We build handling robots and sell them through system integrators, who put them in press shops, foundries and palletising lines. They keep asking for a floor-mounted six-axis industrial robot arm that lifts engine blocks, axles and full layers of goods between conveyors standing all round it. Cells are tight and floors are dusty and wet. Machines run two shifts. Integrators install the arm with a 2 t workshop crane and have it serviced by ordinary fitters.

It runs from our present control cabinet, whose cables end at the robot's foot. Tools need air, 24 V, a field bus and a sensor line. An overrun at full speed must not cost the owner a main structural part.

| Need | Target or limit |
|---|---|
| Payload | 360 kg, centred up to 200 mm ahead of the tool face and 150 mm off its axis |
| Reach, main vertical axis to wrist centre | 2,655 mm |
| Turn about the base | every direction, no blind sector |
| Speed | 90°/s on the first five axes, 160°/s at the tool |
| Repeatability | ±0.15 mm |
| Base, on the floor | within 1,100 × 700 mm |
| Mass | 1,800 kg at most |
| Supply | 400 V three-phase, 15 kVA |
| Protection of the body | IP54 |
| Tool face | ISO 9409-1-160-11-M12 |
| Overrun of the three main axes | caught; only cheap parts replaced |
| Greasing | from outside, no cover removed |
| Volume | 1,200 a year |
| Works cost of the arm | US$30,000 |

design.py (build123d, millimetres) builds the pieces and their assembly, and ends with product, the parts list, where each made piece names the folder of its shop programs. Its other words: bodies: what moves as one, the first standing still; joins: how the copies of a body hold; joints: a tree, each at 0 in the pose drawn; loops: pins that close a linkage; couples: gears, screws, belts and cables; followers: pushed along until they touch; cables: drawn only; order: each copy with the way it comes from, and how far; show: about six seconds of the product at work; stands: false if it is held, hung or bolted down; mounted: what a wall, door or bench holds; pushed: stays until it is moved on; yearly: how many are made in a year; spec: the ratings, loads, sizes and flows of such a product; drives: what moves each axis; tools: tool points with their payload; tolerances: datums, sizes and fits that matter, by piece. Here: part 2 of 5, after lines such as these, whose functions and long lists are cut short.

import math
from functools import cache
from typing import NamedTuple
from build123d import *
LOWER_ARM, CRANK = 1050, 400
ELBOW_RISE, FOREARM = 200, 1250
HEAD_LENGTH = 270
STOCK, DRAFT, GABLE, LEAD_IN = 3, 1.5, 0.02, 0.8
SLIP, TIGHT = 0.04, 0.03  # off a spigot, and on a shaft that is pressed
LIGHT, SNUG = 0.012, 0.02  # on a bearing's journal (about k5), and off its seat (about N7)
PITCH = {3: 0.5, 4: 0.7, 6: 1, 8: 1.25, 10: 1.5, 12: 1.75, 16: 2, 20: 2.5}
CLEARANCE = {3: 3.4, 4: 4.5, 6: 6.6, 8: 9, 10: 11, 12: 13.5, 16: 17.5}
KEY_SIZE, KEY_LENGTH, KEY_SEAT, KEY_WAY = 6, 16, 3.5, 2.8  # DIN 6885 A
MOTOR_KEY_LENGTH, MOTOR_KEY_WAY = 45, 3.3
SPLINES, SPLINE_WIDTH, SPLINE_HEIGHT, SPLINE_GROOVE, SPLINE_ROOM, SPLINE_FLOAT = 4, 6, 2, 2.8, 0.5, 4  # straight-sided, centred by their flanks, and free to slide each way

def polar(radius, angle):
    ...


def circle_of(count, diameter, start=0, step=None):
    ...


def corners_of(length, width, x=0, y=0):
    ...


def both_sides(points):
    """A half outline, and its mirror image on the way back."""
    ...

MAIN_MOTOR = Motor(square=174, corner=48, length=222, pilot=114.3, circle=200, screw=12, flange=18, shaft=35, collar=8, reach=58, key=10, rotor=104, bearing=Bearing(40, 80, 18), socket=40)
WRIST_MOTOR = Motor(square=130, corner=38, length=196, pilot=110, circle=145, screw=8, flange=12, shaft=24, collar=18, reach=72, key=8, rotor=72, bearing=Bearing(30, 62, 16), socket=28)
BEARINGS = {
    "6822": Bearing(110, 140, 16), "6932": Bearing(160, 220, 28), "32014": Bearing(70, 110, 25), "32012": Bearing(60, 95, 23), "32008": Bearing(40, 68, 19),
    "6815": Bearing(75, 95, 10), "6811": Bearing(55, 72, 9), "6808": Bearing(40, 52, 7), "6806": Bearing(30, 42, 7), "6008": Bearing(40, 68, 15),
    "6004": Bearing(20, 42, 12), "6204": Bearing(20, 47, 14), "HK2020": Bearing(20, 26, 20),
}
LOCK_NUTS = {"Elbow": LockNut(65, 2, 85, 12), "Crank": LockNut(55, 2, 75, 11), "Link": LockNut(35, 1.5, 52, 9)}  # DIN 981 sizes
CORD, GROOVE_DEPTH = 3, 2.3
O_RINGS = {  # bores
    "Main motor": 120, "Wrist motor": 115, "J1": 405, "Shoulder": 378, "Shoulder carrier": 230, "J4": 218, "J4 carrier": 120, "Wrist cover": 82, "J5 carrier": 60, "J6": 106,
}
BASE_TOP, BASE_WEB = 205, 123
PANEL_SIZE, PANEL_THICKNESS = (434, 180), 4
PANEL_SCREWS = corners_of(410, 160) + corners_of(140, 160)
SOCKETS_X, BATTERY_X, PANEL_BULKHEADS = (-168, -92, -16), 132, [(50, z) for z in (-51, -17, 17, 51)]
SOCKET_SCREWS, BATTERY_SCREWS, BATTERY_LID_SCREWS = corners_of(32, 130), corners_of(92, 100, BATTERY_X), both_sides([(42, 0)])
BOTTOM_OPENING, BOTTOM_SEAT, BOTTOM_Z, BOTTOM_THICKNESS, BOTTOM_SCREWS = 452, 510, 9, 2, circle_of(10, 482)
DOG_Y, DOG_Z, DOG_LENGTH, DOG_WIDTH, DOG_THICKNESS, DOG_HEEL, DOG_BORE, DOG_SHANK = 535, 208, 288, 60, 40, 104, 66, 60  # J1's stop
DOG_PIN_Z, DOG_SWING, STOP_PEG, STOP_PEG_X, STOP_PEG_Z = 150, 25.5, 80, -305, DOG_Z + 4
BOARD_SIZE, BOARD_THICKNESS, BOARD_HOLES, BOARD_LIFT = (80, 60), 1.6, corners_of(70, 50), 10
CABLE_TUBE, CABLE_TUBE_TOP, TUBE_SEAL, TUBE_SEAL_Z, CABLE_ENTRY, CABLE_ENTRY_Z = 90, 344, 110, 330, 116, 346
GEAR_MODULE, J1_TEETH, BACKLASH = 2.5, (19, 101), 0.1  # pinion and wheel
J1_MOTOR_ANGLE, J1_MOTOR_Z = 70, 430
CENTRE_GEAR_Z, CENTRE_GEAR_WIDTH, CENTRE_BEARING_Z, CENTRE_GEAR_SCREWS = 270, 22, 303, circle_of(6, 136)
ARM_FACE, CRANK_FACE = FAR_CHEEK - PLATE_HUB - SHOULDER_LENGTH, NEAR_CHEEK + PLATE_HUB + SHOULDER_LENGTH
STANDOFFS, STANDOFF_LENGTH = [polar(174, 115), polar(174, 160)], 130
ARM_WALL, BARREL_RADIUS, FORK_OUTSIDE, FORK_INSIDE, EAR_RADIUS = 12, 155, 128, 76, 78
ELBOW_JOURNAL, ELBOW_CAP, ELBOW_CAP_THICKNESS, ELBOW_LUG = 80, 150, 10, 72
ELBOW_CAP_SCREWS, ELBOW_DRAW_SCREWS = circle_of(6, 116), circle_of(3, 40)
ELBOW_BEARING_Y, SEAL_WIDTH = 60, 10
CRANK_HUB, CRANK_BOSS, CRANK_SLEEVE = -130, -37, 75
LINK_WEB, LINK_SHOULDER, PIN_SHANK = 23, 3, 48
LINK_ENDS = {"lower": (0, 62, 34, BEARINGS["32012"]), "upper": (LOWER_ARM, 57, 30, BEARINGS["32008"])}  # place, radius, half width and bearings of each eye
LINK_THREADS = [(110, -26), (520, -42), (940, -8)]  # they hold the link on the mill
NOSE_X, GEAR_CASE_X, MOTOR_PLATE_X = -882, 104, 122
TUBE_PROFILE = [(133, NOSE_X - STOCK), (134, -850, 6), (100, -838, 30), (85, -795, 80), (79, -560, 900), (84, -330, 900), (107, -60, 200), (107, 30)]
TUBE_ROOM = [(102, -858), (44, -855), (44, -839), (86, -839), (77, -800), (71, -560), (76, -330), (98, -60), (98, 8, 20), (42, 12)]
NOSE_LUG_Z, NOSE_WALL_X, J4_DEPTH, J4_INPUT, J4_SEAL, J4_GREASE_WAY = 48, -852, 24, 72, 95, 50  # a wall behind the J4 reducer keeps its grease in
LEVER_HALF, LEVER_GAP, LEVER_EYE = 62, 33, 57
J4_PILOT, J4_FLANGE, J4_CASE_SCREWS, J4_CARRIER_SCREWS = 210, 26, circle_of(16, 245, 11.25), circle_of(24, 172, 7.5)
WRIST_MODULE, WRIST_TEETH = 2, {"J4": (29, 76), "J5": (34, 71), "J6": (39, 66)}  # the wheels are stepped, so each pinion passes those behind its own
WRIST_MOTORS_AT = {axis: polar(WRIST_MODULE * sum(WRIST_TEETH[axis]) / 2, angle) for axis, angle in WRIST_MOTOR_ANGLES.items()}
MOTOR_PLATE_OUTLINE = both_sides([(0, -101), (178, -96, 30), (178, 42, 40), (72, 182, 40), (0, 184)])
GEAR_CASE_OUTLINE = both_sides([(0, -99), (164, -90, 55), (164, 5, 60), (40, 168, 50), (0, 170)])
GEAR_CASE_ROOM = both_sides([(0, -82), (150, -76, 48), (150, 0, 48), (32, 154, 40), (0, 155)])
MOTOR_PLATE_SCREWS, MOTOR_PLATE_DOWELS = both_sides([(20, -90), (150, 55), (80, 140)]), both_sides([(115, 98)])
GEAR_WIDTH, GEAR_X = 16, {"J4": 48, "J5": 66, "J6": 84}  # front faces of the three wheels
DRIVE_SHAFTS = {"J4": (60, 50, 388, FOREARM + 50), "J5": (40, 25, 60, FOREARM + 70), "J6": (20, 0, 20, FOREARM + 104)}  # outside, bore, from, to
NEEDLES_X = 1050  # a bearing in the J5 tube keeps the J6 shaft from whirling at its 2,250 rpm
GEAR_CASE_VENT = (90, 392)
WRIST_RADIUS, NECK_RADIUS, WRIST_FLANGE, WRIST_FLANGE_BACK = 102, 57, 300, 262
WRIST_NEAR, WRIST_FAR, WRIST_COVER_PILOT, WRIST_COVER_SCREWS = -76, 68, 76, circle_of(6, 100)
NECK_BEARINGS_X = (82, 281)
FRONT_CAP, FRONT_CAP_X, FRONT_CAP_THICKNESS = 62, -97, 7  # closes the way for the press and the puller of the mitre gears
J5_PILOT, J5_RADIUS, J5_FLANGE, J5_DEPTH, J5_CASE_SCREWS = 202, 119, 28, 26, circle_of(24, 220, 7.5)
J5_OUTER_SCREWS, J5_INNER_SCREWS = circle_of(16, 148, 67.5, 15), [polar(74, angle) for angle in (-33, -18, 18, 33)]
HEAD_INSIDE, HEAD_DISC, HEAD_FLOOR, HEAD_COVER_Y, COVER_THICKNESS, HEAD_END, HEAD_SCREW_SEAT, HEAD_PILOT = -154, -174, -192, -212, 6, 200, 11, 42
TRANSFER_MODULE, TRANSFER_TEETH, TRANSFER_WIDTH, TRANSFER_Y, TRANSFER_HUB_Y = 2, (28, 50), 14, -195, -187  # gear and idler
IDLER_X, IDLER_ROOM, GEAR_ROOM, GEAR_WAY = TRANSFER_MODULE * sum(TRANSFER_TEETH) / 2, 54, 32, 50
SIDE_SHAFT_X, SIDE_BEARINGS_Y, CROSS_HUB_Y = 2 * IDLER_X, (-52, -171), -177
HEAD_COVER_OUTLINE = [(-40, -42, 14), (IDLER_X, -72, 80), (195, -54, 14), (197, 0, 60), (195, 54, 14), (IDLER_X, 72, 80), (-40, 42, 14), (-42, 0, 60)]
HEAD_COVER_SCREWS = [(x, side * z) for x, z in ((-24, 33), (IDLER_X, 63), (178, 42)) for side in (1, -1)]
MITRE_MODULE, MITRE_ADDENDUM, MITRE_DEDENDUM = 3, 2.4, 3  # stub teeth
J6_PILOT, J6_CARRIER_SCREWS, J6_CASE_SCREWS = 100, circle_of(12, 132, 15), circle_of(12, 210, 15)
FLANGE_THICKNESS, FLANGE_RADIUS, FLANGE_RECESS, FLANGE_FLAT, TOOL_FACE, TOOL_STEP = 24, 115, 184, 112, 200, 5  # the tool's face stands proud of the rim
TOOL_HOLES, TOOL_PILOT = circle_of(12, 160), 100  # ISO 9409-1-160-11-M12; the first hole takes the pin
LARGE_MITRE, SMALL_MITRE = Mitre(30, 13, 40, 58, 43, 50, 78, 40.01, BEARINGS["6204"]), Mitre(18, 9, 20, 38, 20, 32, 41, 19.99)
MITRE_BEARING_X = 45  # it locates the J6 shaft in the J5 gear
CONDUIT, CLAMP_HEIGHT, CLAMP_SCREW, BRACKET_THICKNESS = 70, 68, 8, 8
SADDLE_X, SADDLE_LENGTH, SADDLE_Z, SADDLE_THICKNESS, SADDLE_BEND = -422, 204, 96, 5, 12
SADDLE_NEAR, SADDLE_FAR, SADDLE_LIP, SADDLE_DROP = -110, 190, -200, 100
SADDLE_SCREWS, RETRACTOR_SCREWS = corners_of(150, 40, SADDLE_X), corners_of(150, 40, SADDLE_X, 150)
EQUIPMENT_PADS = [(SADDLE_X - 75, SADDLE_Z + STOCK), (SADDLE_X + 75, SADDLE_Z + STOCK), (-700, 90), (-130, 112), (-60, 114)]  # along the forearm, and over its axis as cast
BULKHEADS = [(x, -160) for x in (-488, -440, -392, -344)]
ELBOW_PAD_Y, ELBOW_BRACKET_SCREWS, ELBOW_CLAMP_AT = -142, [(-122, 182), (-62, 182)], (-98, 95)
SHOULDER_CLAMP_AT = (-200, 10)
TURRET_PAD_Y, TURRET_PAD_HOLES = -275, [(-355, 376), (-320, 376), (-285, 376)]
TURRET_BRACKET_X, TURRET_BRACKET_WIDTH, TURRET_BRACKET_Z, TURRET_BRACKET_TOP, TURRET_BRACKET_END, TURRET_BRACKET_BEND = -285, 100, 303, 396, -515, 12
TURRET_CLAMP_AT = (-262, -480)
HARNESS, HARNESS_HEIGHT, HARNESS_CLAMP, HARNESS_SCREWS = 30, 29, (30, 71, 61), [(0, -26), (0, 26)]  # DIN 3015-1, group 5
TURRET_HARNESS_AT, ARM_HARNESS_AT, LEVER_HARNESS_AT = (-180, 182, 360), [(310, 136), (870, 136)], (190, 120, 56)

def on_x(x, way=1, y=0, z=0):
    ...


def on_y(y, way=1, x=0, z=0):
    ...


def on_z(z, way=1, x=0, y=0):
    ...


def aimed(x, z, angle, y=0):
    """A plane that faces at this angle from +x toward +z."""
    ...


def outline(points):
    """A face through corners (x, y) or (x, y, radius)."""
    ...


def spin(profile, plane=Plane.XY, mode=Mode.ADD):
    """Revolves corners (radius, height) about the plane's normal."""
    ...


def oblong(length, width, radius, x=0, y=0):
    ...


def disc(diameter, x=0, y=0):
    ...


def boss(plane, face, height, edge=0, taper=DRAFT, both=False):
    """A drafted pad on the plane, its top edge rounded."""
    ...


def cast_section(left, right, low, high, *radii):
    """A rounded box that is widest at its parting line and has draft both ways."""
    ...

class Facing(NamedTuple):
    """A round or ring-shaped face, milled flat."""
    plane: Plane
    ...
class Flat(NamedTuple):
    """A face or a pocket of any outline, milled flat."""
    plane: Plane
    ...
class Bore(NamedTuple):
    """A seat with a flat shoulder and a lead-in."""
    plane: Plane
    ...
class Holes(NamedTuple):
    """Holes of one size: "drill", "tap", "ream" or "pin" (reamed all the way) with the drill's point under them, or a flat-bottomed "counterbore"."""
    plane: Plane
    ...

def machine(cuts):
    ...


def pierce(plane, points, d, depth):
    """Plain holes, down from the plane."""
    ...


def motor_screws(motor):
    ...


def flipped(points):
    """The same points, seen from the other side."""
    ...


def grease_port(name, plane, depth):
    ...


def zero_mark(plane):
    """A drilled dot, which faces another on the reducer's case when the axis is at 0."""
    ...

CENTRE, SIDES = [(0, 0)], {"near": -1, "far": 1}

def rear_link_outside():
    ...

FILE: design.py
def rear_link_cores():
    with BuildPart() as part:
        for x, _, _, size in LINK_ENDS.values():
            r = size.outside / 2 - 7
            spin([(0, -60), (r - 2, -60), (r, 0), (r - 2, 60), (0, 60)], on_y(0, 1, x))
    return part.solids()


def link_eye_cuts(end, x, radius, half, size):
    faces = {f"{end} eye, {side} side": on_y(way * half, way, x) for side, way in SIDES.items()}
    return {
        **{name: Facing(plane, 2 * radius + 4) for name, plane in faces.items()},
        **{f"{name}, seat": Bore(plane, size.outside - SNUG, half - LINK_SHOULDER) for name, plane in faces.items()},
        f"{end} eye, shoulder": Bore(on_y(-half, -1, x), size.outside - 8, half + 12, 0),
        **grease_port(f"{end} grease inlet", LINK_INLETS[end], radius - size.outside / 2 + 6),
    }


LINK_INLETS = {end: aimed(x + polar(radius, angle)[0], polar(radius, angle)[1], angle) for (end, (x, radius, _, _)), angle in zip(LINK_ENDS.items(), (-135, -60))}
REAR_LINK_CUTS = {
    "web threads": Holes(on_y(LINK_WEB), flipped(LINK_THREADS), 6, 2 * LINK_WEB + 2, "tap"),
    **{name: cut for end, eye in LINK_ENDS.items() for name, cut in link_eye_cuts(end, *eye).items()},
}


def make_rear_link():
    with BuildPart() as part:
        add(rear_link_outside())
        add(rear_link_cores(), mode=Mode.SUBTRACT)
        machine(REAR_LINK_CUTS)
    return part.part


def on_tube(x, way=1):
    return on_x(x, way, 0, ELBOW_RISE)


LEVER_HARNESS_PLANE = Plane(LEVER_HARNESS_AT, x_dir=(1, 0, 0), z_dir=(0, 1, 0))
J4_OUTLET, GEAR_CASE_OUTLET, ELBOW_INLET = on_z(NOSE_LUG_Z, -1, NOSE_WALL_X - 2), on_z(GEAR_CASE_VENT[1], 1, GEAR_CASE_VENT[0]), on_z(-85, -1)


@cache
def forearm_outside():
    lug, eye = ELBOW_LUG + STOCK, LEVER_HALF + STOCK
    with BuildPart() as part:
        spin([(0, NOSE_X - 8), *TUBE_PROFILE, (0, 30)], on_tube(0))
        case = outline(GEAR_CASE_OUTLINE)
        loft([on_tube(4) * outline([tuple(0.55 * size for size in p) for p in GEAR_CASE_OUTLINE]), on_tube(18) * outline([tuple(0.93 * size for size in p) for p in GEAR_CASE_OUTLINE]), on_tube(34) * case, on_tube(76) * case,
              on_tube(84) * outline(MOTOR_PLATE_OUTLINE), on_tube(GEAR_CASE_X + STOCK) * outline(MOTOR_PLATE_OUTLINE)], ruled=True)
        add(boss(on_y(0, -1), outline([(-330, 150), (-60, -40, 40), (60, -50, 40), (250, 50), (60, 90), (40, 150)]), 52, edge=12, both=True))  # web under the tube
        add(boss(on_y(0, -1), outline([(20, 74), (CRANK, -50), (CRANK + 30, 30), (340, 96, 40), (20, 96)]), LEVER_HALF - 2, edge=7, both=True))  # lever
        spin([(0, -lug), (82, -lug), (85, 0), (82, lug), (0, lug)], on_y(0))
        spin([(0, -eye), (LEVER_EYE - 2, -eye, 7), (LEVER_EYE, 0), (LEVER_EYE - 2, eye, 7), (0, eye)], on_y(0, 1, CRANK))
        add(boss(on_y(-50, -1), oblong(62, 32, 12, 283, 52), eye - 50))
        add(boss(LEVER_HARNESS_PLANE.offset(-84), oblong(38, 76, 6), 84))
        add(boss(on_y(-60, -1), oblong(104, 44, 10, -92, 182), -ELBOW_PAD_Y - 60 + STOCK))
        add(boss(on_y(0, -1), outline([(NOSE_X + 4, 100), (NOSE_X + 4, NOSE_LUG_Z, 8), (-840, NOSE_LUG_Z, 8), (-832, 92, 30), (-800, 118), (-840, 118)]), 18, edge=4, both=True))  # boss of J4's grease outlet
        add(boss(on_y(0, -1), oblong(26, 30, 5, GEAR_CASE_VENT[0], GEAR_CASE_VENT[1] - 15), 13, edge=3, both=True))
        for x, top in EQUIPMENT_PADS:
            add(boss(on_y(0, -1), oblong(44, 60, 6, x, ELBOW_RISE + top - 29), 34, edge=4, both=True))
    return part.part


@cache
def forearm_cores():
    with BuildPart() as tube:
        extrude(on_tube(30) * outline(GEAR_CASE_ROOM), 120, dir=(1, 0, 0))
        extrude(on_tube(20) * disc(120), 27, mode=Mode.SUBTRACT)
        spin([(0, NOSE_X - 74), (102, NOSE_X - 70), *TUBE_ROOM, (42, 60), (0, 60)], on_tube(0))
        extrude(on_y(40, -1) * outline([(-270, 150), (-100, 14, 14), (-50, 80, 30), (0, 88, 10), (0, 150)]), 80, dir=(0, -1, 0))
    with BuildPart() as elbow:
        spin([(0, -110), (47, -110), (50, 0), (47, 110), (0, 110)], on_y(0))
    with BuildPart() as fork:
        extrude(on_y(LEVER_GAP, -1) * outline([(100, -100), (500, -100), (500, 98), (345, 98), (320, 78), (86, 78, 8), (86, 104, 12), (18, 104, 10), (18, 80, 10), (66, 52, 40), (86, 0, 40)]), 2 * LEVER_GAP, dir=(0, -1, 0))
    return [tube.part, elbow.part, fork.part]


FOREARM_CUTS = {
    **{f"{side} lug face": Facing(on_y(way * ELBOW_LUG, way), 170, 80, 4) for side, way in SIDES.items()},
    **{f"{side} bearing seat": Bore(on_y(way * ELBOW_LUG, way), BEARINGS["32014"].outside - SNUG, ELBOW_LUG - ELBOW_BEARING_Y + BEARINGS["32014"].width) for side, way in SIDES.items()},
    **{f"{side} eye": Facing(on_y(way * LEVER_HALF, way, CRANK), 2 * LEVER_EYE + 2) for side, way in SIDES.items()},
    "lever pad": Flat(on_y(-LEVER_HALF, -1), oblong(66, 36, 4, 283, 52)),
    "bracket pad": Flat(on_y(ELBOW_PAD_Y, -1), oblong(108, 48, 4, -92, 182)),
    "saddle pads": Flat(on_z(ELBOW_RISE + SADDLE_Z), oblong(SADDLE_LENGTH, 76, 4, SADDLE_X)),
    "nose": Facing(on_tube(NOSE_X, -1), 274, 196),
    "reducer pilot": Bore(on_tube(NOSE_X, -1), J4_PILOT, J4_DEPTH + 1),
    "nose wall": Facing(on_tube(NOSE_WALL_X, -1), J4_PILOT - 10, 80),
    "seal seat": Bore(on_tube(NOSE_WALL_X, -1), J4_SEAL, SEAL_WIDTH),
    **grease_port("nose grease outlet", J4_OUTLET, 56),
    **grease_port("gear case grease outlet", GEAR_CASE_OUTLET, 40),
    **grease_port("elbow grease inlet", ELBOW_INLET, 38),
    "gear case face": Flat(on_tube(GEAR_CASE_X), oblong(366, 290, 2, 0, 43.5), 6),
    "bearing boss": Facing(on_tube(GEAR_X["J4"] - 4), 124, 76),
    "wheel bearing seat": Bore(on_tube(GEAR_X["J4"] - 4), BEARINGS["6815"].outside - SNUG, BEARINGS["6815"].width),
    **{f"{side} pin bore": Bore(on_y(way * LEVER_HALF, way, CRANK), PIN_SHANK, LEVER_HALF - LEVER_GAP + 1) for side, way in SIDES.items()},
    "reducer screws": Holes(on_tube(NOSE_X, -1), J4_CASE_SCREWS, 10, 42, "tap"),
    "plate screws": Holes(on_tube(GEAR_CASE_X), MOTOR_PLATE_SCREWS, 10, 20, "tap"),
    "thread reliefs": Holes(on_tube(GEAR_CASE_X), MOTOR_PLATE_SCREWS[1:-1], 12, 0.5),
    "plate dowels": Holes(on_tube(GEAR_CASE_X), MOTOR_PLATE_DOWELS, 8, 12, "ream", 9),
    "saddle screws": Holes(on_z(ELBOW_RISE + SADDLE_Z), SADDLE_SCREWS, 8, 15, "tap"),
    "bracket screws": Holes(on_y(ELBOW_PAD_Y, -1), ELBOW_BRACKET_SCREWS, 10, 16, "tap"),
    "lever pad holes": Holes(on_y(-LEVER_HALF, -1), [(269, 52), (297, 52)], 8, 14, "tap"),
    "harness screws": Holes(LEVER_HARNESS_PLANE, HARNESS_SCREWS, 6, 12, "tap"),
}


def make_forearm():
    with BuildPart() as part:
        add(forearm_outside())
        add(forearm_cores(), mode=Mode.SUBTRACT)
        machine(FOREARM_CUTS)
    return part.part


@cache
def motor_plate_outside():
    return boss(on_z(GEAR_CASE_X - STOCK), outline(MOTOR_PLATE_OUTLINE), MOTOR_PLATE_X - GEAR_CASE_X + 2 * STOCK, edge=6)


def motor_plate_cores():
    return [boss(on_z(GEAR_CASE_X - STOCK), disc(WRIST_MOTOR.pilot - 2 * STOCK, *p), 50, both=True) for p in WRIST_MOTORS_AT.values()]


GEAR_CASE_NIPPLE = [(0, -55)]
MOTOR_PLATE_CUTS = {
    "case side": Flat(on_z(GEAR_CASE_X, -1), oblong(366, 294, 4, 0, -42)),
    "bearing seat": Bore(on_z(GEAR_CASE_X, -1), BEARINGS["6808"].outside, BEARINGS["6808"].width + 0.3),
    "bearing relief": Bore(on_z(GEAR_CASE_X, -1), 47, 9, 0),
    "dowels": Holes(on_z(GEAR_CASE_X, -1), flipped(MOTOR_PLATE_DOWELS), 8, 10, "ream", 9),
    "motor side": Flat(on_z(MOTOR_PLATE_X), oblong(366, 294, 4, 0, 42)),
    **{f"{axis} pilot": Bore(on_z(MOTOR_PLATE_X, 1, *p), WRIST_MOTOR.pilot, MOTOR_PLATE_X - GEAR_CASE_X + 0.5) for axis, p in WRIST_MOTORS_AT.items()},
    **{f"{axis} motor screws": Holes(on_z(MOTOR_PLATE_X, 1, *p), motor_screws(WRIST_MOTOR), 8, 21, "tap") for axis, p in WRIST_MOTORS_AT.items()},
    "case screws": Holes(on_z(MOTOR_PLATE_X), MOTOR_PLATE_SCREWS, CLEARANCE[10], 19),
    "screw reliefs": Holes(on_z(GEAR_CASE_X, -1), flipped(MOTOR_PLATE_SCREWS), 12, 0.5),
    "grease ports": Holes(on_z(MOTOR_PLATE_X), GEAR_CASE_NIPPLE, 8, 21, "tap"),
}


def make_motor_plate():
    with BuildPart() as part:
        add(motor_plate_outside())
        add(motor_plate_cores(), mode=Mode.SUBTRACT)
        machine(MOTOR_PLATE_CUTS)
    return part.part


@cache
def wrist_body_outside():
    near, far, face = WRIST_NEAR - STOCK, WRIST_FAR + STOCK, WRIST_FLANGE + STOCK
    with BuildPart() as part:
        spin([(0, near - 4), (J5_RADIUS, near), (J5_RADIUS, -54, 6), (WRIST_RADIUS, -26, 40), (WRIST_RADIUS + 1, 24, 60), (80, far, 10), (0, far + 3)], on_y(0))
        spin([(0, 40), (66, 40), (64, 110, 100), (NECK_RADIUS, 160, 100), (NECK_RADIUS, 228, 50), (74, WRIST_FLANGE_BACK - 4), (105, WRIST_FLANGE_BACK - 2), (105, face), (0, face + 4)], on_x(0))
        add(boss(on_y(0, -1), oblong(50, 30, 4, 175, NECK_RADIUS - 10), 16, edge=2, both=True))  # pad on the neck
    return part.part


def wrist_body_cores():
    with BuildPart() as part:
        spin([(0, -129), (98, -126), (98, -51), (92, -51), (92, 20, 40), (74, 52, 6), (35, 52), (35, 110), (0, 112)], on_y(0))
        extrude(on_x(NECK_BEARINGS_X[0] - 6) * disc(92), 30, mode=Mode.SUBTRACT)
        extrude(on_x(FRONT_CAP_X + 12, -1) * disc(FRONT_CAP + 14), 20, mode=Mode.SUBTRACT)
        spin([(0, 30), (31, 30), (31, 100), (47, 120), (47, 232), (60, 258), (60, 274, 8), (31, 276), (31, 350), (0, 352)], on_x(0))
    return [part.part]


J4_INLET = on_y(105, 1, WRIST_FLANGE - 16)
WRIST_BODY_CUTS = {
    "flange face": Facing(on_x(WRIST_FLANGE), 216, 54),
    "neck bore": Bore(on_x(WRIST_FLANGE), BEARINGS["6008"].outside, WRIST_FLANGE - NECK_BEARINGS_X[0]),
    "flange back": Facing(on_x(WRIST_FLANGE_BACK, -1), 216, 152, 8),
    "flange screws": Holes(on_x(WRIST_FLANGE), J4_CARRIER_SCREWS, CLEARANCE[10], WRIST_FLANGE - WRIST_FLANGE_BACK + 1),
    "reducer face": Facing(on_y(WRIST_NEAR, -1), 2 * J5_RADIUS + 6, J5_PILOT - 14),
    "reducer pilot": Bore(on_y(WRIST_NEAR, -1), J5_PILOT, J5_DEPTH + 2),
    "reducer screws": Holes(on_y(WRIST_NEAR, -1), J5_CASE_SCREWS, 8, 18, "tap"),
    "cover face": Facing(on_y(WRIST_FAR), 170, 62),
    "cover pilot": Bore(on_y(WRIST_FAR), WRIST_COVER_PILOT, 18),
    "cover groove": Facing(on_y(WRIST_FAR - GROOVE_DEPTH), O_RINGS["Wrist cover"] + 2 * CORD + 1, O_RINGS["Wrist cover"] - 1),
    "cover screws": Holes(on_y(WRIST_FAR), WRIST_COVER_SCREWS, 6, 10, "tap"),
    "cap face": Facing(on_x(FRONT_CAP_X, -1), FRONT_CAP + 16, 0, 18),
    "press way": Bore(on_x(FRONT_CAP_X, -1), FRONT_CAP - 4, 20, 0),
    "cap seat": Bore(on_x(FRONT_CAP_X, -1), FRONT_CAP, FRONT_CAP_THICKNESS),
    **grease_port("grease inlet", J4_INLET, 107 - J4_GREASE_WAY),
    "grease way": Holes(on_x(WRIST_FLANGE), [(J4_GREASE_WAY, 0)], 6, 18),
    "zero mark": zero_mark(on_z(-105, -1, WRIST_FLANGE - 5)),
}


def make_wrist_body():
    with BuildPart() as part:
        add(wrist_body_outside())
        add(wrist_body_cores(), mode=Mode.SUBTRACT)
        machine(WRIST_BODY_CUTS)
    return part.part


@cache
def head_outside():
    inside, end = HEAD_INSIDE + STOCK, HEAD_END + STOCK
    with BuildPart() as part:
        extrude(on_y(inside + 1, -1) * outline(HEAD_COVER_OUTLINE), 72, dir=(0, -1, 0))  # gear case
        extrude(on_x(-50) * cast_section(HEAD_COVER_Y - STOCK - 2, inside - 0.5, -80, 80, 1), 260, dir=(1, 0, 0), mode=Mode.INTERSECT)
        spin([(0, HEAD_DISC - 6), (100, HEAD_DISC - 2, 6), (100, inside), (0, inside)], on_y(0))
        spin([(0, 109), (34, 111, 20), (58, 130, 20), (66, 144, 20), (95, 168, 16), (95, end), (0, end + 4)], on_x(0))
        extrude(on_y(-20, -1) * outline([(122, 0), (124, -52, 16), (192, -50, 8), (194, 0), (192, 50, 8), (124, 52, 16)]), -HEAD_INSIDE - 16, dir=(0, -1, 0))  # bridge round the side shaft
    return part.part


def head_cores():
    with BuildPart() as part:
        spin([(0, 121), (30, 121, 12), (47, 136, 12), (47, 270), (0, 272)], on_x(0))
        spin([(0, HEAD_COVER_Y - 40), (18, HEAD_COVER_Y - 39), (18, 0), (0, 0)], on_y(0, 1, SIDE_SHAFT_X))
    return [part.part]


def gear_pocket():
    with BuildSketch() as sketch:
        with Locations((0, 0), (SIDE_SHAFT_X, 0)):
            Circle(GEAR_ROOM)
        with Locations((IDLER_X, 0)):
            Circle(IDLER_ROOM)
            Rectangle(SIDE_SHAFT_X, GEAR_WAY)
    return sketch.face()


def head_screw_land():
    with BuildSketch() as sketch:
        Circle(104)
        add(outline(HEAD_COVER_OUTLINE), mode=Mode.SUBTRACT)
    return sketch.face()


HEAD_INLET, HEAD_OUTLET = (on_z(way * 95, way, HEAD_END - 16) for way in (1, -1))
HEAD_CUTS = {
    "cover face": Flat(on_y(HEAD_COVER_Y, -1), oblong(246, 150, 4, IDLER_X)),
    "screw land": Flat(on_y(HEAD_DISC, -1), head_screw_land()),
    "gear pocket": Flat(on_y(HEAD_FLOOR, -1), gear_pocket(), 30),
    "side shaft bore": Bore(on_y(HEAD_FLOOR, -1, SIDE_SHAFT_X), BEARINGS["6004"].outside, SIDE_BEARINGS_Y[0] - HEAD_FLOOR),
    "circlip groove": Facing(on_y(SIDE_BEARINGS_Y[1] - BEARINGS["6004"].width, -1, SIDE_SHAFT_X), 44.5, 0, 1.85),  # DIN 472
    "cross shaft way": Bore(on_y(HEAD_FLOOR, -1), 38, HEAD_INSIDE - HEAD_FLOOR - 2, 0),
    "cross gear seat": Bore(on_y(HEAD_FLOOR, -1), BEARINGS["6806"].outside - SNUG, BEARINGS["6806"].width),
    "idler pin": Holes(on_y(HEAD_FLOOR, -1), [(IDLER_X, 0)], BEARINGS["6004"].bore, 23, "ream"),
    "carrier screws": Holes(on_y(HEAD_DISC, -1), J5_OUTER_SCREWS, CLEARANCE[10], 28),
    "inner screw seats": Holes(on_y(HEAD_FLOOR, -1), J5_INNER_SCREWS, 18, HEAD_SCREW_SEAT, "counterbore"),
    "inner screws": Holes(on_y(HEAD_FLOOR + HEAD_SCREW_SEAT, -1), J5_INNER_SCREWS, CLEARANCE[10], 35),
    "cover screws": Holes(on_y(HEAD_COVER_Y, -1), HEAD_COVER_SCREWS, 6, 12, "tap"),
    "carrier face": Facing(on_y(HEAD_INSIDE), 212),
    "carrier pilot": Bore(on_y(HEAD_INSIDE), HEAD_PILOT, 4),
    "end face": Facing(on_x(HEAD_END), 196, 86),
    "reducer pilot": Bore(on_x(HEAD_END), J6_PILOT, 6),
    "reducer screws": Holes(on_x(HEAD_END), J6_CARRIER_SCREWS, 10, 17, "tap"),
    **grease_port("grease inlet", HEAD_INLET, 50),
    **grease_port("grease outlet", HEAD_OUTLET, 50),
    "J5 zero mark": zero_mark(on_x(-100, -1, HEAD_INSIDE - 5)),
    "J6 zero mark": zero_mark(on_y(95, 1, HEAD_END - 5)),
}


def make_head():
    with BuildPart() as part:
        add(head_outside())
        add(head_cores(), mode=Mode.SUBTRACT)
        machine(HEAD_CUTS)
    return part.part


# ================================================================ Turned pieces


class Turned(NamedTuple):
    """Steps (diameter, up to this height) of the outside and of the bore, from the start on."""
    start: float
    outside: list
    inside: list = []
    edge: float = 0.5

    def contour(self, steps, outward):
        """Corners (radius, height) along the steps, with a chamfer on each free edge but those of a drilled hole."""
        points, heights = [], [self.start, *(to for _, to in steps)]
        for k, (d, to) in enumerate(steps):
            free = [d > 10 and (not 0 <= j < len(steps) or outward * (d - steps[j][0]) > 3 * self.edge) for j in (k - 1, k + 1)]
            r, eased_r = d / 2, d / 2 - outward * self.edge
            points += [(eased_r, heights[k]), (r, heights[k] + self.edge)] if free[0] else [(r, heights[k])]
            points += [(r, to - self.edge), (eased_r, to)] if free[1] else [(r, to)]
        return points

    @property
    def end(self):
        return self.outside[-1][1]

    def profile(self):
        return self.contour(self.outside, 1) + self.contour(self.inside or [(0, self.end)], -1)[::-1]


def turned_piece(blank, cuts=None):
    with BuildPart() as part:
        spin(blank.profile())
        machine(cuts or {})
    return part.part


def threaded_end(nut, seat):
    """Steps of the relief and the thread for a lock nut that bears at this height."""
    return [(nut.thread - 1.5 * nut.pitch, seat - 1), (nut.thread, seat + nut.height + 1)]


CABLE_TUBE_BLANK = Turned(BASE_WEB - 20, [(CABLE_TUBE + 3 * TIGHT, BASE_WEB), (95, BASE_WEB + 10), (CABLE_TUBE, CABLE_TUBE_TOP)], [(80, CABLE_TUBE_TOP)], 1)
# Each pair of tapered bearings is set by its lock nut, which pushes a sleeve against the sliding cone until the joint has its rolling torque.
RELIEF = 8  # from a nut's seat back to the journal
ELBOW_SLEEVE_BLANK = Turned(ELBOW_BEARING_Y, [(ELBOW_JOURNAL - SLIP, FORK_OUTSIDE + 2)], [(BEARINGS["32014"].bore, FORK_OUTSIDE + 2)])
ELBOW_SHAFT_BLANK = Turned(-FORK_OUTSIDE, [(ELBOW_JOURNAL - SLIP, -ELBOW_BEARING_Y), (BEARINGS["32014"].bore - SLIP / 2, ELBOW_SLEEVE_BLANK.end - RELIEF),
                                           *threaded_end(LOCK_NUTS["Elbow"], ELBOW_SLEEVE_BLANK.end)], [], 0.7)
ELBOW_SHAFT_CUTS = {"near end": Holes(on_z(ELBOW_SHAFT_BLANK.start, -1), ELBOW_DRAW_SCREWS, 8, 18, "tap")}
ELBOW_CAP_BLANK = Turned(0, [(ELBOW_CAP, ELBOW_CAP_THICKNESS)], [], 1)
ELBOW_CAP_CUTS = {"screws": Holes(on_z(ELBOW_CAP_THICKNESS), ELBOW_DRAW_SCREWS + ELBOW_CAP_SCREWS, CLEARANCE[8], ELBOW_CAP_THICKNESS + 1, sink=2.24 * 8)}
CRANK_JOURNAL, CRANK_STACK, PIN_JOURNAL, PIN_STACK = (size for *_, row in LINK_ENDS.values() for size in (row.bore, LINK_SHOULDER + row.width))
CRANK_SLEEVE_BLANK = Turned(CRANK_BOSS, [(CRANK_SLEEVE, -CRANK_STACK)], [(CRANK_JOURNAL, -CRANK_STACK)])
CRANK_PIN_BLANK = Turned(CRANK_FACE - 8, [(CRANK_JOURNAL + 10, CRANK_FACE), (CRANK_JOURNAL + 2 * TIGHT, CRANK_BOSS - 1), (CRANK_JOURNAL - SLIP / 2, -CRANK_BOSS - RELIEF + 2),
                                          *threaded_end(LOCK_NUTS["Crank"], -CRANK_BOSS)], [], 0.7)  # it has no shoulder where it bends
LINK_SLEEVE_BLANK = Turned(PIN_STACK, [(PIN_SHANK - SLIP, LEVER_HALF + 2)], [(PIN_JOURNAL, LEVER_HALF + 2)])
LINK_PIN_BLANK = Turned(-LEVER_HALF, [(PIN_SHANK + 2 * TIGHT, -PIN_STACK), (PIN_JOURNAL - SLIP / 2, LINK_SLEEVE_BLANK.end - RELIEF), *threaded_end(LOCK_NUTS["Link"], LINK_SLEEVE_BLANK.end)], [], 0.7)
DOG_PIN_BLANK = Turned(DOG_PIN_Z, [(DOG_SHANK + 2 * TIGHT, DOG_Z), (DOG_BORE - 0.1, DOG_Z + DOG_THICKNESS + 0.5), (80, DOG_Z + DOG_THICKNESS + 6)])
NECK_SPACER_BLANK = Turned(NECK_BEARINGS_X[0] + BEARINGS["6008"].width, [(67.8, NECK_BEARINGS_X[1])], [(62, NECK_BEARINGS_X[1])])
LARGE_SHIM_BLANK = Turned(LARGE_MITRE.back, [(48, NECK_BEARINGS_X[0])], [(40.2, NECK_BEARINGS_X[0])])  # sets the backlash
SMALL_SHIM_BLANK = Turned(SMALL_MITRE.back, [(26, -SIDE_BEARINGS_Y[0])], [(20.2, -SIDE_BEARINGS_Y[0])])  # sets the backlash
SHAFT_SHIM_BLANK = Turned(SMALL_MITRE.back, [(26, MITRE_BEARING_X)], [(20.2, MITRE_BEARING_X)])  # sets the backlash
WRIST_COVER_BLANK = Turned(54, [(WRIST_COVER_PILOT - SLIP, WRIST_FAR), (116, WRIST_FAR + 8)], [(BEARINGS["6004"].outside - SNUG / 2, WRIST_FAR), (36, WRIST_FAR + 2), (0, WRIST_FAR + 8)])
WRIST_NIPPLE, WRIST_OUTLET = [polar(29.5, 90)], [polar(29.5, 270)]
WRIST_COVER_CUTS = {"screws": Holes(on_z(WRIST_COVER_BLANK.end), WRIST_COVER_SCREWS, CLEARANCE[6], 9), "grease ports": Holes(on_z(WRIST_COVER_BLANK.end), WRIST_NIPPLE + WRIST_OUTLET, 8, 25, "tap")}
JOURNAL, TRANSFER_BORE, TRANSFER_END_Y, IDLER_BEARING_END = BEARINGS["6004"].bore, 18, TRANSFER_Y - TRANSFER_WIDTH, BEARINGS["6004"].width - TRANSFER_Y
CROSS_SHAFT_BLANK = Turned(TRANSFER_END_Y, [(JOURNAL - SLIP / 2, HEAD_INSIDE - 1), (JOURNAL - 2, SMALL_MITRE.front),
                                            (SMALL_MITRE.shaft, SMALL_MITRE.back), (26, WRIST_FAR - BEARINGS["6004"].width), (JOURNAL + LIGHT, WRIST_FAR)])

SIDE_SHAFT_BLANK = Turned(SMALL_MITRE.front, [(SMALL_MITRE.shaft, SMALL_MITRE.back + 5), (JOURNAL + LIGHT, BEARINGS["6004"].width - SIDE_BEARINGS_Y[0]), (26, -SIDE_BEARINGS_Y[1]),
                                              (JOURNAL + LIGHT, -TRANSFER_HUB_Y), (TRANSFER_BORE + SNUG, -TRANSFER_END_Y)])
IDLER_PIN_BLANK = Turned(-HEAD_FLOOR - 22, [(JOURNAL + TIGHT, -HEAD_FLOOR), (26, -TRANSFER_Y), (JOURNAL - SLIP / 2, -HEAD_COVER_Y - 0.5)])  # the cover shuts it in
IDLER_COLLAR_BLANK = Turned(IDLER_BEARING_END, [(26, -HEAD_COVER_Y - 0.3)], [(JOURNAL + 0.1, -HEAD_COVER_Y - 0.3)])
FLANGE_BACK = HEAD_LENGTH - FLANGE_THICKNESS
TOOL_FLANGE_BLANK = Turned(FLANGE_BACK, [(2 * FLANGE_RADIUS, HEAD_LENGTH - TOOL_STEP), (TOOL_FACE, HEAD_LENGTH)], [(FLANGE_RECESS, FLANGE_BACK + 4), (0, HEAD_LENGTH - 8), (TOOL_PILOT, HEAD_LENGTH)], 1)
FLANGE_CLAMP_PLANE = on_x(FLANGE_FLAT, 1, 0, HEAD_LENGTH - FLANGE_THICKNESS / 2)
TOOL_FLANGE_CUTS = {
    "clamp flat": Flat(FLANGE_CLAMP_PLANE, oblong(60, FLANGE_THICKNESS + 6, 1)),
    "screw seats": Holes(on_z(HEAD_LENGTH), J6_CASE_SCREWS, 15, 9, "counterbore"),
    "case screws": Holes(on_z(HEAD_LENGTH - 9), J6_CASE_SCREWS, CLEARANCE[8], FLANGE_THICKNESS - 8),
    "tool screws": Holes(on_z(HEAD_LENGTH), TOOL_HOLES[1:], 12, FLANGE_THICKNESS, "tap"),
    "tool pin": Holes(on_z(HEAD_LENGTH), TOOL_HOLES[:1], 12, 13, "ream", 13),
    "clamp screw": Holes(FLANGE_CLAMP_PLANE, CENTRE, CLAMP_SCREW, 15, "tap"),
}


def key_in_mitre(mitre):
    return mitre.bore, mitre.back - (9 if mitre.bearing else 11)


KEYS = {  # shaft: diameter and height of each key
    "J4": [(DRIVE_SHAFTS["J4"][0], DRIVE_SHAFTS["J4"][2] + 12)],
    "J5": [key_in_mitre(LARGE_MITRE)],
    "J6": [key_in_mitre(SMALL_MITRE)],
    "cross": [key_in_mitre(SMALL_MITRE)],
    "side": [key_in_mitre(SMALL_MITRE), (TRANSFER_BORE, -TRANSFER_END_Y - 11)],
}


def key_plane(diameter, height):
    return Plane((diameter / 2 - KEY_SEAT, 0, height), x_dir=(0, 0, 1), z_dir=(1, 0, 0))


def key_face(length=KEY_LENGTH, width=KEY_SIZE):
    with BuildSketch() as sketch:
        SlotOverall(length, width)
    return sketch.face()


def key_seats(shaft):
    return {f"key seat {k + 1}": Flat(key_plane(*key), key_face(), KEY_SEAT + 1) for k, key in enumerate(KEYS[shaft])}


def make_cable_tube():
    return turned_piece(CABLE_TUBE_BLANK)


def make_elbow_shaft():
    return turned_piece(ELBOW_SHAFT_BLANK, ELBOW_SHAFT_CUTS)


def make_elbow_sleeve():
    return turned_piece(ELBOW_SLEEVE_BLANK)


def make_elbow_cap():
    return turned_piece(ELBOW_CAP_BLANK, ELBOW_CAP_CUTS)


def make_crank_sleeve():
    return turned_piece(CRANK_SLEEVE_BLANK)


def make_crank_pin():
    return turned_piece(CRANK_PIN_BLANK)


def make_link_pin():
    return turned_piece(LINK_PIN_BLANK)


def make_link_sleeve():
    return turned_piece(LINK_SLEEVE_BLANK)


def make_dog_pin():
    return turned_piece(DOG_PIN_BLANK)


def make_idler_collar():
    return turned_piece(IDLER_COLLAR_BLANK)


def make_neck_spacer():
    return turned_piece(NECK_SPACER_BLANK)


def make_shaft_shim():
    return turned_piece(SHAFT_SHIM_BLANK)


def make_large_shim():
    return turned_piece(LARGE_SHIM_BLANK)


def make_small_shim():
    return turned_piece(SMALL_SHIM_BLANK)


def make_wrist_cover():
    return turned_piece(WRIST_COVER_BLANK, WRIST_COVER_CUTS)


def splined_end(diameter, start, end):
    """The grooves are full from the start on, and run out at the shaft's end."""
    over = math.copysign(SPLINE_WIDTH, end - start)
    start, end = start - over / 2, end + over
    planes = [Plane((*p, (start + end) / 2), x_dir=(0, 0, 1), z_dir=(*p, 0)) for p in circle_of(SPLINES, diameter - 2 * SPLINE_GROOVE)]
    return {f"spline groove {k + 1}": Flat(plane, key_face(abs(end - start), SPLINE_WIDTH), SPLINE_GROOVE + 1) for k, plane in enumerate(planes)}


CROSS_SHAFT_CUTS = key_seats("cross") | splined_end(JOURNAL, CROSS_HUB_Y + SPLINE_FLOAT, TRANSFER_END_Y)


def make_cross_shaft():
    return turned_piece(CROSS_SHAFT_BLANK, CROSS_SHAFT_CUTS)


def make_side_shaft():
    return turned_piece(SIDE_SHAFT_BLANK, key_seats("side"))


def make_idler_pin():
    return turned_piece(IDLER_PIN_BLANK)


def make_tool_flange():
    return turned_piece(TOOL_FLANGE_BLANK, TOOL_FLANGE_CUTS)


def spline_start(axis):
    return FOREARM + WRIST_WHEELS[axis].blank.start - SPLINE_FLOAT


def drive_shaft_blank(axis):
    """Drawn stock, ground to a fit at both ends. It is located at its front, and its rear slides in its wheel."""
    outside, bore, start, end = DRIVE_SHAFTS[axis]
    front = {"J4": (outside + SNUG, start + 25), "J5": (LARGE_MITRE.shaft, NECK_BEARINGS_X[1] + BEARINGS["6008"].width), "J6": (SMALL_MITRE.shaft, MITRE_BEARING_X + LARGE_MITRE.bearing.width)}[axis]
    return Turned(start, [front, (outside + 1, NEEDLES_X - 10 if axis == "J6" else spline_start(axis)), (outside - SLIP / 2, end)], [(bore, end)], 0.4)


def spline_grooves(axis):
    outside, _, _, end = DRIVE_SHAFTS[axis]
    return splined_end(outside, spline_start(axis), end)


NEEDLES_END = NEEDLES_X + BEARINGS["HK2020"].width
NEEDLE_SEAT_CUTS = {
    "needle bearing way": Holes(on_z(DRIVE_SHAFTS["J5"][3]), CENTRE, BEARINGS["HK2020"].outside + 1, DRIVE_SHAFTS["J5"][3] - NEEDLES_END - 1),
    "needle bearing seat": Holes(on_z(NEEDLES_END + 1), CENTRE, BEARINGS["HK2020"].outside, NEEDLES_END - NEEDLES_X + 1, "ream"),
}


def drive_shaft(axis, cuts=None):
    blank, bore = drive_shaft_blank(axis), DRIVE_SHAFTS[axis][1]
    with BuildPart() as part:
        spin([(bore / 2, blank.start), *blank.contour(blank.outside, 1), (bore / 2, blank.end)])
        machine({**key_seats(axis), **spline_grooves(axis), **(cuts or {})})
    return part.part


def make_j4_drive_tube():
    return drive_shaft("J4")


def make_j5_drive_tube():
    return drive_shaft("J5", NEEDLE_SEAT_CUTS)


def make_j6_drive_shaft():
    return drive_shaft("J6")


def dog_outline():
    with BuildSketch() as sketch:
        Circle(DOG_HEEL / 2)
        add(oblong(DOG_LENGTH, DOG_WIDTH, 8, DOG_LENGTH / 2))
        fillet(sketch.vertices().filter_by_position(Axis.X, DOG_WIDTH / 2, DOG_HEEL / 2 - 1), 20)
    return sketch.face()


STOP_DOG_CUTS = {"pivot": Bore(on_z(DOG_THICKNESS), DOG_BORE, DOG_THICKNESS + 0.5)}


def make_stop_dog():
    """The turret's peg swings it against either abutment, so J1 turns more than once round. In an overrun it bends, takes up 8 kJ, and is replaced."""
    with BuildPart() as part:
        extrude(dog_outline(), DOG_THICKNESS)
        machine(STOP_DOG_CUTS)
    return part.part


# ================================================================ Gears

PRESSURE_ANGLE = 20


class Spur(NamedTuple):
    module: float
    teeth: int
    blank: Turned
    keyway: tuple = ()  # width, reach from the axis, up to this height
    spline: tuple = ()  # shaft's diameter, up to this height

    @property
    def rim(self):
        """The heights between which the teeth lie."""
        heights = [self.blank.start, *(to for _, to in self.blank.outside)]
        k = [d for d, _ in self.blank.outside].index(tip_diameter(self.teeth, self.module))
        return heights[k], heights[k + 1]


def tip_diameter(teeth, module=GEAR_MODULE):
    return module * (teeth + 2)


def gap_angle(radius, module, teeth):
    """Half of the gap between two involute teeth at a radius, in degrees."""
    pressure = math.radians(PRESSURE_ANGLE)
    roll = math.acos(min(1, module * teeth / 2 * math.cos(pressure) / radius))
    return math.degrees((math.pi / 2 + BACKLASH / module) / teeth + math.tan(roll) - roll - math.tan(pressure) + pressure)


def hub_keyway(bore, to):
    return KEY_SIZE, bore / 2 + KEY_WAY, to


def cut_keyway(start, width, reach, to):
    extrude(on_z(start) * outline(corners_of(reach, width, reach / 2)), to - start, dir=(0, 0, 1), mode=Mode.SUBTRACT)


def spline_bore(shaft):
    with BuildSketch() as sketch:
        Circle((shaft + SPLINE_ROOM) / 2)
        with PolarLocations(shaft / 2, SPLINES):
            Rectangle(4 * SPLINE_HEIGHT, SPLINE_WIDTH - 2 * SLIP, mode=Mode.SUBTRACT)
        Circle(shaft / 2 - SPLINE_HEIGHT)
    return sketch.face()


def spur_gear(gear, cuts=None):  # the flanks stay as hobbed, for want of a gear grinder
    pitch, (low, high) = gear.module * gear.teeth / 2, gear.rim
    root, tip = pitch - 1.25 * gear.module, pitch + 1.2 * gear.module
    foot = max(root, pitch * math.cos(math.radians(PRESSURE_ANGLE)))
    radii = [foot + (tip - foot) * (k / 5) ** 1.5 for k in range(6)]
    with BuildPart() as part:
        spin(gear.blank.profile())
        with BuildSketch(mode=Mode.PRIVATE) as gap:
            with BuildLine():
                flanks = [[polar(r, side * gap_angle(r, gear.module, gear.teeth)) for r in (root, *radii)] for side in (1, -1)]
                for flank in flanks:
                    Spline(flank[1:])
                    if foot > root:
                        Line(flank[:2])
                Line(flanks[0][-1], flanks[1][-1])
                ThreePointArc(flanks[0][0], (root, 0), flanks[1][0])
            make_face()
        with BuildSketch(on_z(low)):
            with PolarLocations(0, gear.teeth, 180 / gear.teeth):
                add(gap.sketch)
        extrude(amount=high - low, mode=Mode.SUBTRACT)
        if gear.keyway:
            cut_keyway(gear.blank.start, *gear.keyway)
        if gear.spline:
            extrude(on_z(gear.blank.start) * spline_bore(gear.spline[0]), gear.spline[1] - gear.blank.start, dir=(0, 0, 1), mode=Mode.SUBTRACT)
        machine(cuts or {})
    return part.part


def motor_keyway(motor, to):
    return motor.key, motor.shaft / 2 + MOTOR_KEY_WAY, to


PINION_END = WRIST_MOTOR.reach + 2


def wrist_pinion(axis):
    far = MOTOR_PLATE_X - GEAR_X[axis]
    steps = [(38, far - GEAR_WIDTH), (tip_diameter(WRIST_TEETH[axis][0], WRIST_MODULE), far), (38, PINION_END)]
    blank = Turned(WRIST_MOTOR.collar, steps if far < PINION_END else steps[:2], [(WRIST_MOTOR.shaft, PINION_END)])
    return Spur(WRIST_MODULE, WRIST_TEETH[axis][0], blank, motor_keyway(WRIST_MOTOR, PINION_END))


def wrist_wheel(axis, own, carried=None):
    """A wheel whose hub runs in its own bearing, and which carries the next wheel's in its back. Only the inner rings are tight."""
    front, back, own, bore = GEAR_X[axis], GEAR_X[axis] + GEAR_WIDTH, BEARINGS[own], DRIVE_SHAFTS[axis][0] - 2 * SPLINE_HEIGHT
    shoulder = front - (4 if axis == "J4" else 2)
    outside = [(own.bore + LIGHT, shoulder), (own.bore + 3.5, front), (tip_diameter(WRIST_TEETH[axis][1], WRIST_MODULE), back)]
    if carried:
        floor = back - BEARINGS[carried].width
        inside = [(bore, floor - 1), (BEARINGS[carried].outside - 4, floor), (BEARINGS[carried].outside, back)]
    else:
        outside += [(own.bore + 3.5, GEAR_CASE_X), (own.bore + LIGHT, GEAR_CASE_X + own.width)]
        inside = [(bore, GEAR_CASE_X + own.width)]
    return Spur(WRIST_MODULE, WRIST_TEETH[axis][1], Turned(shoulder - own.width, outside, inside, 0.4), spline=(DRIVE_SHAFTS[axis][0], inside[0][1]))


def puller_threads(gear, size, circle):
    low, high = gear.rim
    return {"puller threads": Holes(on_z(high), circle_of(2, circle, 90), size, high - low + 2, "tap")}


J1_PINION_END = J1_MOTOR_Z - CENTRE_GEAR_Z + 1
J1_PINION = Spur(GEAR_MODULE, J1_TEETH[0], Turned(MAIN_MOTOR.collar, [(54, 72), (40, J1_PINION_END - 25), (tip_diameter(J1_TEETH[0]), J1_PINION_END)],
                                                  [(MAIN_MOTOR.shaft, 60), (CLEARANCE[8], J1_PINION_END - 10), (15, J1_PINION_END)]), motor_keyway(MAIN_MOTOR, 57))
CENTRE_GEAR_TOP = CENTRE_BEARING_Z + BEARINGS["6822"].width
CENTRE_GEAR = Spur(GEAR_MODULE, J1_TEETH[1], Turned(CENTRE_GEAR_Z, [(tip_diameter(J1_TEETH[1]), CENTRE_GEAR_Z + CENTRE_GEAR_WIDTH), (118, CENTRE_BEARING_Z),
                                                                    (BEARINGS["6822"].bore + TIGHT, CENTRE_GEAR_TOP)], [(100, CENTRE_GEAR_TOP)]))
CENTRE_GEAR_CUTS = {"screws": Holes(on_z(CENTRE_GEAR_Z + CENTRE_GEAR_WIDTH), CENTRE_GEAR_SCREWS, CLEARANCE[6], CENTRE_GEAR_WIDTH + 1)}
WRIST_WHEELS = {"J4": wrist_wheel("J4", "6815", "6811"), "J5": wrist_wheel("J5", "6811", "6808"), "J6": wrist_wheel("J6", "6808")}
TRANSFER_GEAR = Spur(TRANSFER_MODULE, TRANSFER_TEETH[0], Turned(-TRANSFER_HUB_Y, [(34, -TRANSFER_Y), (tip_diameter(TRANSFER_TEETH[0], TRANSFER_MODULE), -TRANSFER_END_Y)],
                                                                [(TRANSFER_BORE, -TRANSFER_END_Y)]), hub_keyway(TRANSFER_BORE, -TRANSFER_END_Y))
WHEEL_CUTS = {axis: puller_threads(wheel, 6, 100) for axis, wheel in WRIST_WHEELS.items()}
CROSS_GEAR = Spur(TRANSFER_MODULE, TRANSFER_TEETH[0], Turned(-CROSS_HUB_Y, [(BEARINGS["6806"].bore + LIGHT, -HEAD_FLOOR), (33, -TRANSFER_Y), TRANSFER_GEAR.blank.outside[-1]],
                                                            [(JOURNAL - 2 * SPLINE_HEIGHT, -TRANSFER_END_Y)], 0.4), spline=(JOURNAL, -TRANSFER_END_Y))
TRANSFER_GEAR_CUTS = puller_threads(TRANSFER_GEAR, 4, 40)
IDLER_GEAR = Spur(TRANSFER_MODULE, TRANSFER_TEETH[1], Turned(-TRANSFER_Y, [(tip_diameter(TRANSFER_TEETH[1], TRANSFER_MODULE), -TRANSFER_END_Y)],
                                                             [(BEARINGS["6004"].outside - SNUG, IDLER_BEARING_END), (36, -TRANSFER_END_Y)]))


def make_j1_pinion():
    return spur_gear(J1_PINION)


def make_centre_gear():
    return spur_gear(CENTRE_GEAR, CENTRE_GEAR_CUTS)


def make_j4_pinion():
    return spur_gear(wrist_pinion("J4"))


def make_j5_pinion():
    return spur_gear(wrist_pinion("J5"))


def make_j6_pinion():
    return spur_gear(wrist_pinion("J6"))


def make_j4_wheel():
    return spur_gear(WRIST_WHEELS["J4"], WHEEL_CUTS["J4"])


def make_j5_wheel():
    return spur_gear(WRIST_WHEELS["J5"], WHEEL_CUTS["J5"])


def make_j6_wheel():
    return spur_gear(WRIST_WHEELS["J6"], WHEEL_CUTS["J6"])


def make_cross_gear():
    """It runs in the head, and the cross shaft slides in it."""
    return spur_gear(CROSS_GEAR, TRANSFER_GEAR_CUTS)


def make_transfer_gear():
    return spur_gear(TRANSFER_GEAR, TRANSFER_GEAR_CUTS)


def make_idler_gear():
    return spur_gear(IDLER_GEAR)


def mitre_heel(mitre, height):
    """Radius and distance from the apex, on the back cone, at a height above the pitch circle."""
    pitch = MITRE_MODULE * mitre.teeth / 2
    return pitch + height * math.sqrt(0.5), pitch - height * math.sqrt(0.5)


def mitre_toe(mitre):
    """The size of a tooth's inner end, as a share of its outer end."""
    return 1 - mitre.face / (MITRE_MODULE * mitre.teeth * math.sqrt(0.5))


def mitre_flank(mitre, height, side):
    """A point on the flank of the gap that lies along x, on the back cone."""
    teeth, (radius, z) = mitre.teeth * math.sqrt(2), mitre_heel(mitre, height)
    return Vector(*polar(radius, side * math.sqrt(2) * gap_angle(MITRE_MODULE * teeth / 2 + height, MITRE_MODULE, teeth)), z)


def mitre_outside(mitre):
    tip, root = mitre_heel(mitre, MITRE_ADDENDUM), mitre_heel(mitre, -MITRE_DEDENDUM - 1)
    toe = [mitre_toe(mitre) * size for size in tip]
    return [tuple(toe), tip, root, (root[0], mitre.plate), (mitre.hub / 2, mitre.plate), (mitre.hub / 2, mitre.back - 0.5), (mitre.hub / 2 - 0.5, mitre.back)]


def mitre_inside(mitre):
    """The gear is warmed and shrunk onto its shaft."""
    (toe_radius, toe), r = mitre_outside(mitre)[0], (mitre.shaft - SNUG) / 2
    dish, seat, floor = [(toe_radius - 1, toe), (toe_radius - 1 - (mitre.front - toe), mitre.front)], [], mitre.front
    if mitre.bearing:
        wall, floor = (mitre.bearing.outside - SNUG) / 2, MITRE_BEARING_X + mitre.bearing.width
        seat = [(wall + 0.5, mitre.front), (wall, mitre.front + 0.5), (wall, floor)]
    return [*dish, *seat, (r + 0.5, floor), (r, floor + 0.5), (r, mitre.back - 0.5), (r + 0.5, mitre.back)]


def mitre_gear(mitre):
    rises = [(0, 0.9), (0.22, 0.28), *(((MITRE_DEDENDUM + MITRE_ADDENDUM + 0.5) * k / 8, 0) for k in range(1, 9))]  # over the root, and the fillet's width there
    left, right = ([mitre_flank(mitre, rise - MITRE_DEDENDUM, side) - (0, side * width) for rise, width in rises] for side in (1, -1))
    sections = [Wire([Edge.make_spline([p * share for p in left]), Edge.make_line(left[-1] * share, right[-1] * share),
                      Edge.make_spline([p * share for p in right[::-1]]), Edge.make_line(right[0] * share, left[0] * share)]) for share in (mitre_toe(mitre) - 0.12, 1.05)]
    with BuildPart() as part:
        spin(mitre_outside(mitre) + mitre_inside(mitre)[::-1])
        with PolarLocations(0, mitre.teeth, 180 / mitre.teeth):
            add(Solid.make_loft(sections, ruled=True), mode=Mode.SUBTRACT)
        cut_keyway(mitre.front, *hub_keyway(mitre.bore, mitre.back))
    return part.part


def make_large_mitre_gear():
    return mitre_gear(LARGE_MITRE)


def make_small_mitre_gear():
    return mitre_gear(SMALL_MITRE)


# ================================================================ Sheet pieces and the board


class Plate(NamedTuple):
    """A flat blank: its outline, the openings cut with it, and the holes drilled afterwards."""
    face: Face
    thickness: float
    openings: list
    tapped: dict = {}

    def cuts(self):
        return {f"M{size}": Holes(on_z(self.thickness), points, size, self.thickness + 2 * PITCH[size], "tap") for size, points in self.tapped.items()}


def clearance_holes(size, points):
    return [disc(CLEARANCE[size], *p) for p in points]


def flat_piece(plate):
    with BuildPart() as part:
        with BuildSketch():
            add(plate.face)
            add(plate.openings, mode=Mode.SUBTRACT)
        extrude(amount=plate.thickness)
        machine(plate.cuts())
    return part.part


ALL_SOCKET_SCREWS = [(x + dx, dy) for x in SOCKETS_X for dx, dy in SOCKET_SCREWS]
BOARD_STANDOFFS = [(BATTERY_X + x, y) for x, y in BOARD_HOLES]
HEAD_PLUGS, BULKHEAD_HOLE = [(8, -22), (142, -22)], 20.5
CONNECTOR_PANEL = Plate(oblong(*PANEL_SIZE, 6), PANEL_THICKNESS, [*clearance_holes(6, PANEL_SCREWS), *(oblong(36, 113, 3, x) for x in SOCKETS_X), *(disc(BULKHEAD_HOLE, *p) for p in PANEL_BULKHEADS), disc(12, BATTERY_X)],
                        {4: ALL_SOCKET_SCREWS + BATTERY_SCREWS, 3: BOARD_STANDOFFS})  # cut-outs for size 24B housings
BOTTOM_COVER = Plate(disc(BOTTOM_SEAT - 4), BOTTOM_THICKNESS, clearance_holes(6, BOTTOM_SCREWS))
HEAD_COVER = Plate(outline(HEAD_COVER_OUTLINE), COVER_THICKNESS, clearance_holes(6, HEAD_COVER_SCREWS), {8: HEAD_PLUGS})
ELBOW_BRACKET = Plate(outline([(-162, 62, 4), (12, 62, 4), (12, 140, 4), (-44, 140, 4), (-44, 202, 4), (-140, 202, 4), (-140, 140, 4), (-162, 140, 4)]),
                      BRACKET_THICKNESS, clearance_holes(10, ELBOW_BRACKET_SCREWS), {CLAMP_SCREW: [ELBOW_CLAMP_AT]})
SHOULDER_BRACKET = Plate(outline([(-200, -32, 8), (-42, 156, 8), (-74, 186, 8), (-242, 6, 8)]), BRACKET_THICKNESS, clearance_holes(10, STANDOFFS), {CLAMP_SCREW: [SHOULDER_CLAMP_AT]})
TURRET_BRACKET_CUTS = {"clamp screw": Holes(on_z(TURRET_BRACKET_Z), [TURRET_CLAMP_AT], CLAMP_SCREW, BRACKET_THICKNESS + 3, "tap")}


def make_connector_panel():
    return flat_piece(CONNECTOR_PANEL)


def make_bottom_cover():
    return flat_piece(BOTTOM_COVER)


def make_head_cover():
    return flat_piece(HEAD_COVER)


def make_elbow_bracket():
    return flat_piece(ELBOW_BRACKET)


def make_shoulder_bracket():
    return flat_piece(SHOULDER_BRACKET)


def make_turret_bracket():
    t, r, y, z = BRACKET_THICKNESS, TURRET_BRACKET_BEND, TURRET_PAD_Y, TURRET_BRACKET_Z
    side = outline([(y, TURRET_BRACKET_TOP), (y - t, TURRET_BRACKET_TOP), (y - t, z, r), (TURRET_BRACKET_END, z), (TURRET_BRACKET_END, z - t), (y, z - t, r + t)])
    with BuildPart() as part:
        extrude(on_x(TURRET_BRACKET_X - TURRET_BRACKET_WIDTH / 2) * side, TURRET_BRACKET_WIDTH, dir=(1, 0, 0))
        pierce(on_y(y - t, -1), TURRET_PAD_HOLES[1:], CLEARANCE[10], t)
        machine(TURRET_BRACKET_CUTS)
    return part.part


def make_saddle():
    t, r, wall, lip = SADDLE_THICKNESS, SADDLE_BEND, SADDLE_NEAR, -SADDLE_DROP
    side = outline([(SADDLE_FAR, 0), (SADDLE_FAR, t), (wall, t, r + t), (wall, lip + t, r), (SADDLE_LIP, lip + t), (SADDLE_LIP, lip), (wall + t, lip, r + t), (wall + t, 0, r)])
    with BuildPart() as part:
        extrude(on_x(SADDLE_X - SADDLE_LENGTH / 2) * side, SADDLE_LENGTH, dir=(1, 0, 0))
        pierce(on_z(t), SADDLE_SCREWS + RETRACTOR_SCREWS, CLEARANCE[8], t)
        pierce(on_z(lip + t), BULKHEADS, BULKHEAD_HOLE, t)
    return part.part


def make_battery_board():
    with BuildPart() as part:
        with BuildSketch():
            Rectangle(*BOARD_SIZE)
            with Locations(BOARD_HOLES):
                Circle(1.6, mode=Mode.SUBTRACT)
        extrude(amount=BOARD_THICKNESS)
    return part.part


# ================================================================ Bought parts


def ring(inside, outside, low, high, mode=Mode.ADD):
    spin([(inside / 2, low), (outside / 2, low), (outside / 2, high), (inside / 2, high)], mode=mode)


def plain_ring(inside, outside, low, high):
    with BuildPart() as part:
        ring(inside, outside, low, high)
    return part.part


def hexagon(flats):
    return outline(circle_of(6, flats / math.cos(math.pi / 6)))


def octagon(square, corner, radius):
    far, near = square / 2, square / 2 - corner
    return outline(both_sides([(near, -far, radius), (far, -near, radius), (far, near, radius), (near, far, radius)]))


def shank(size, length):
    return [(0, -length), (size / 2 - 0.6, -length), (size / 2, 0.6 - length)]
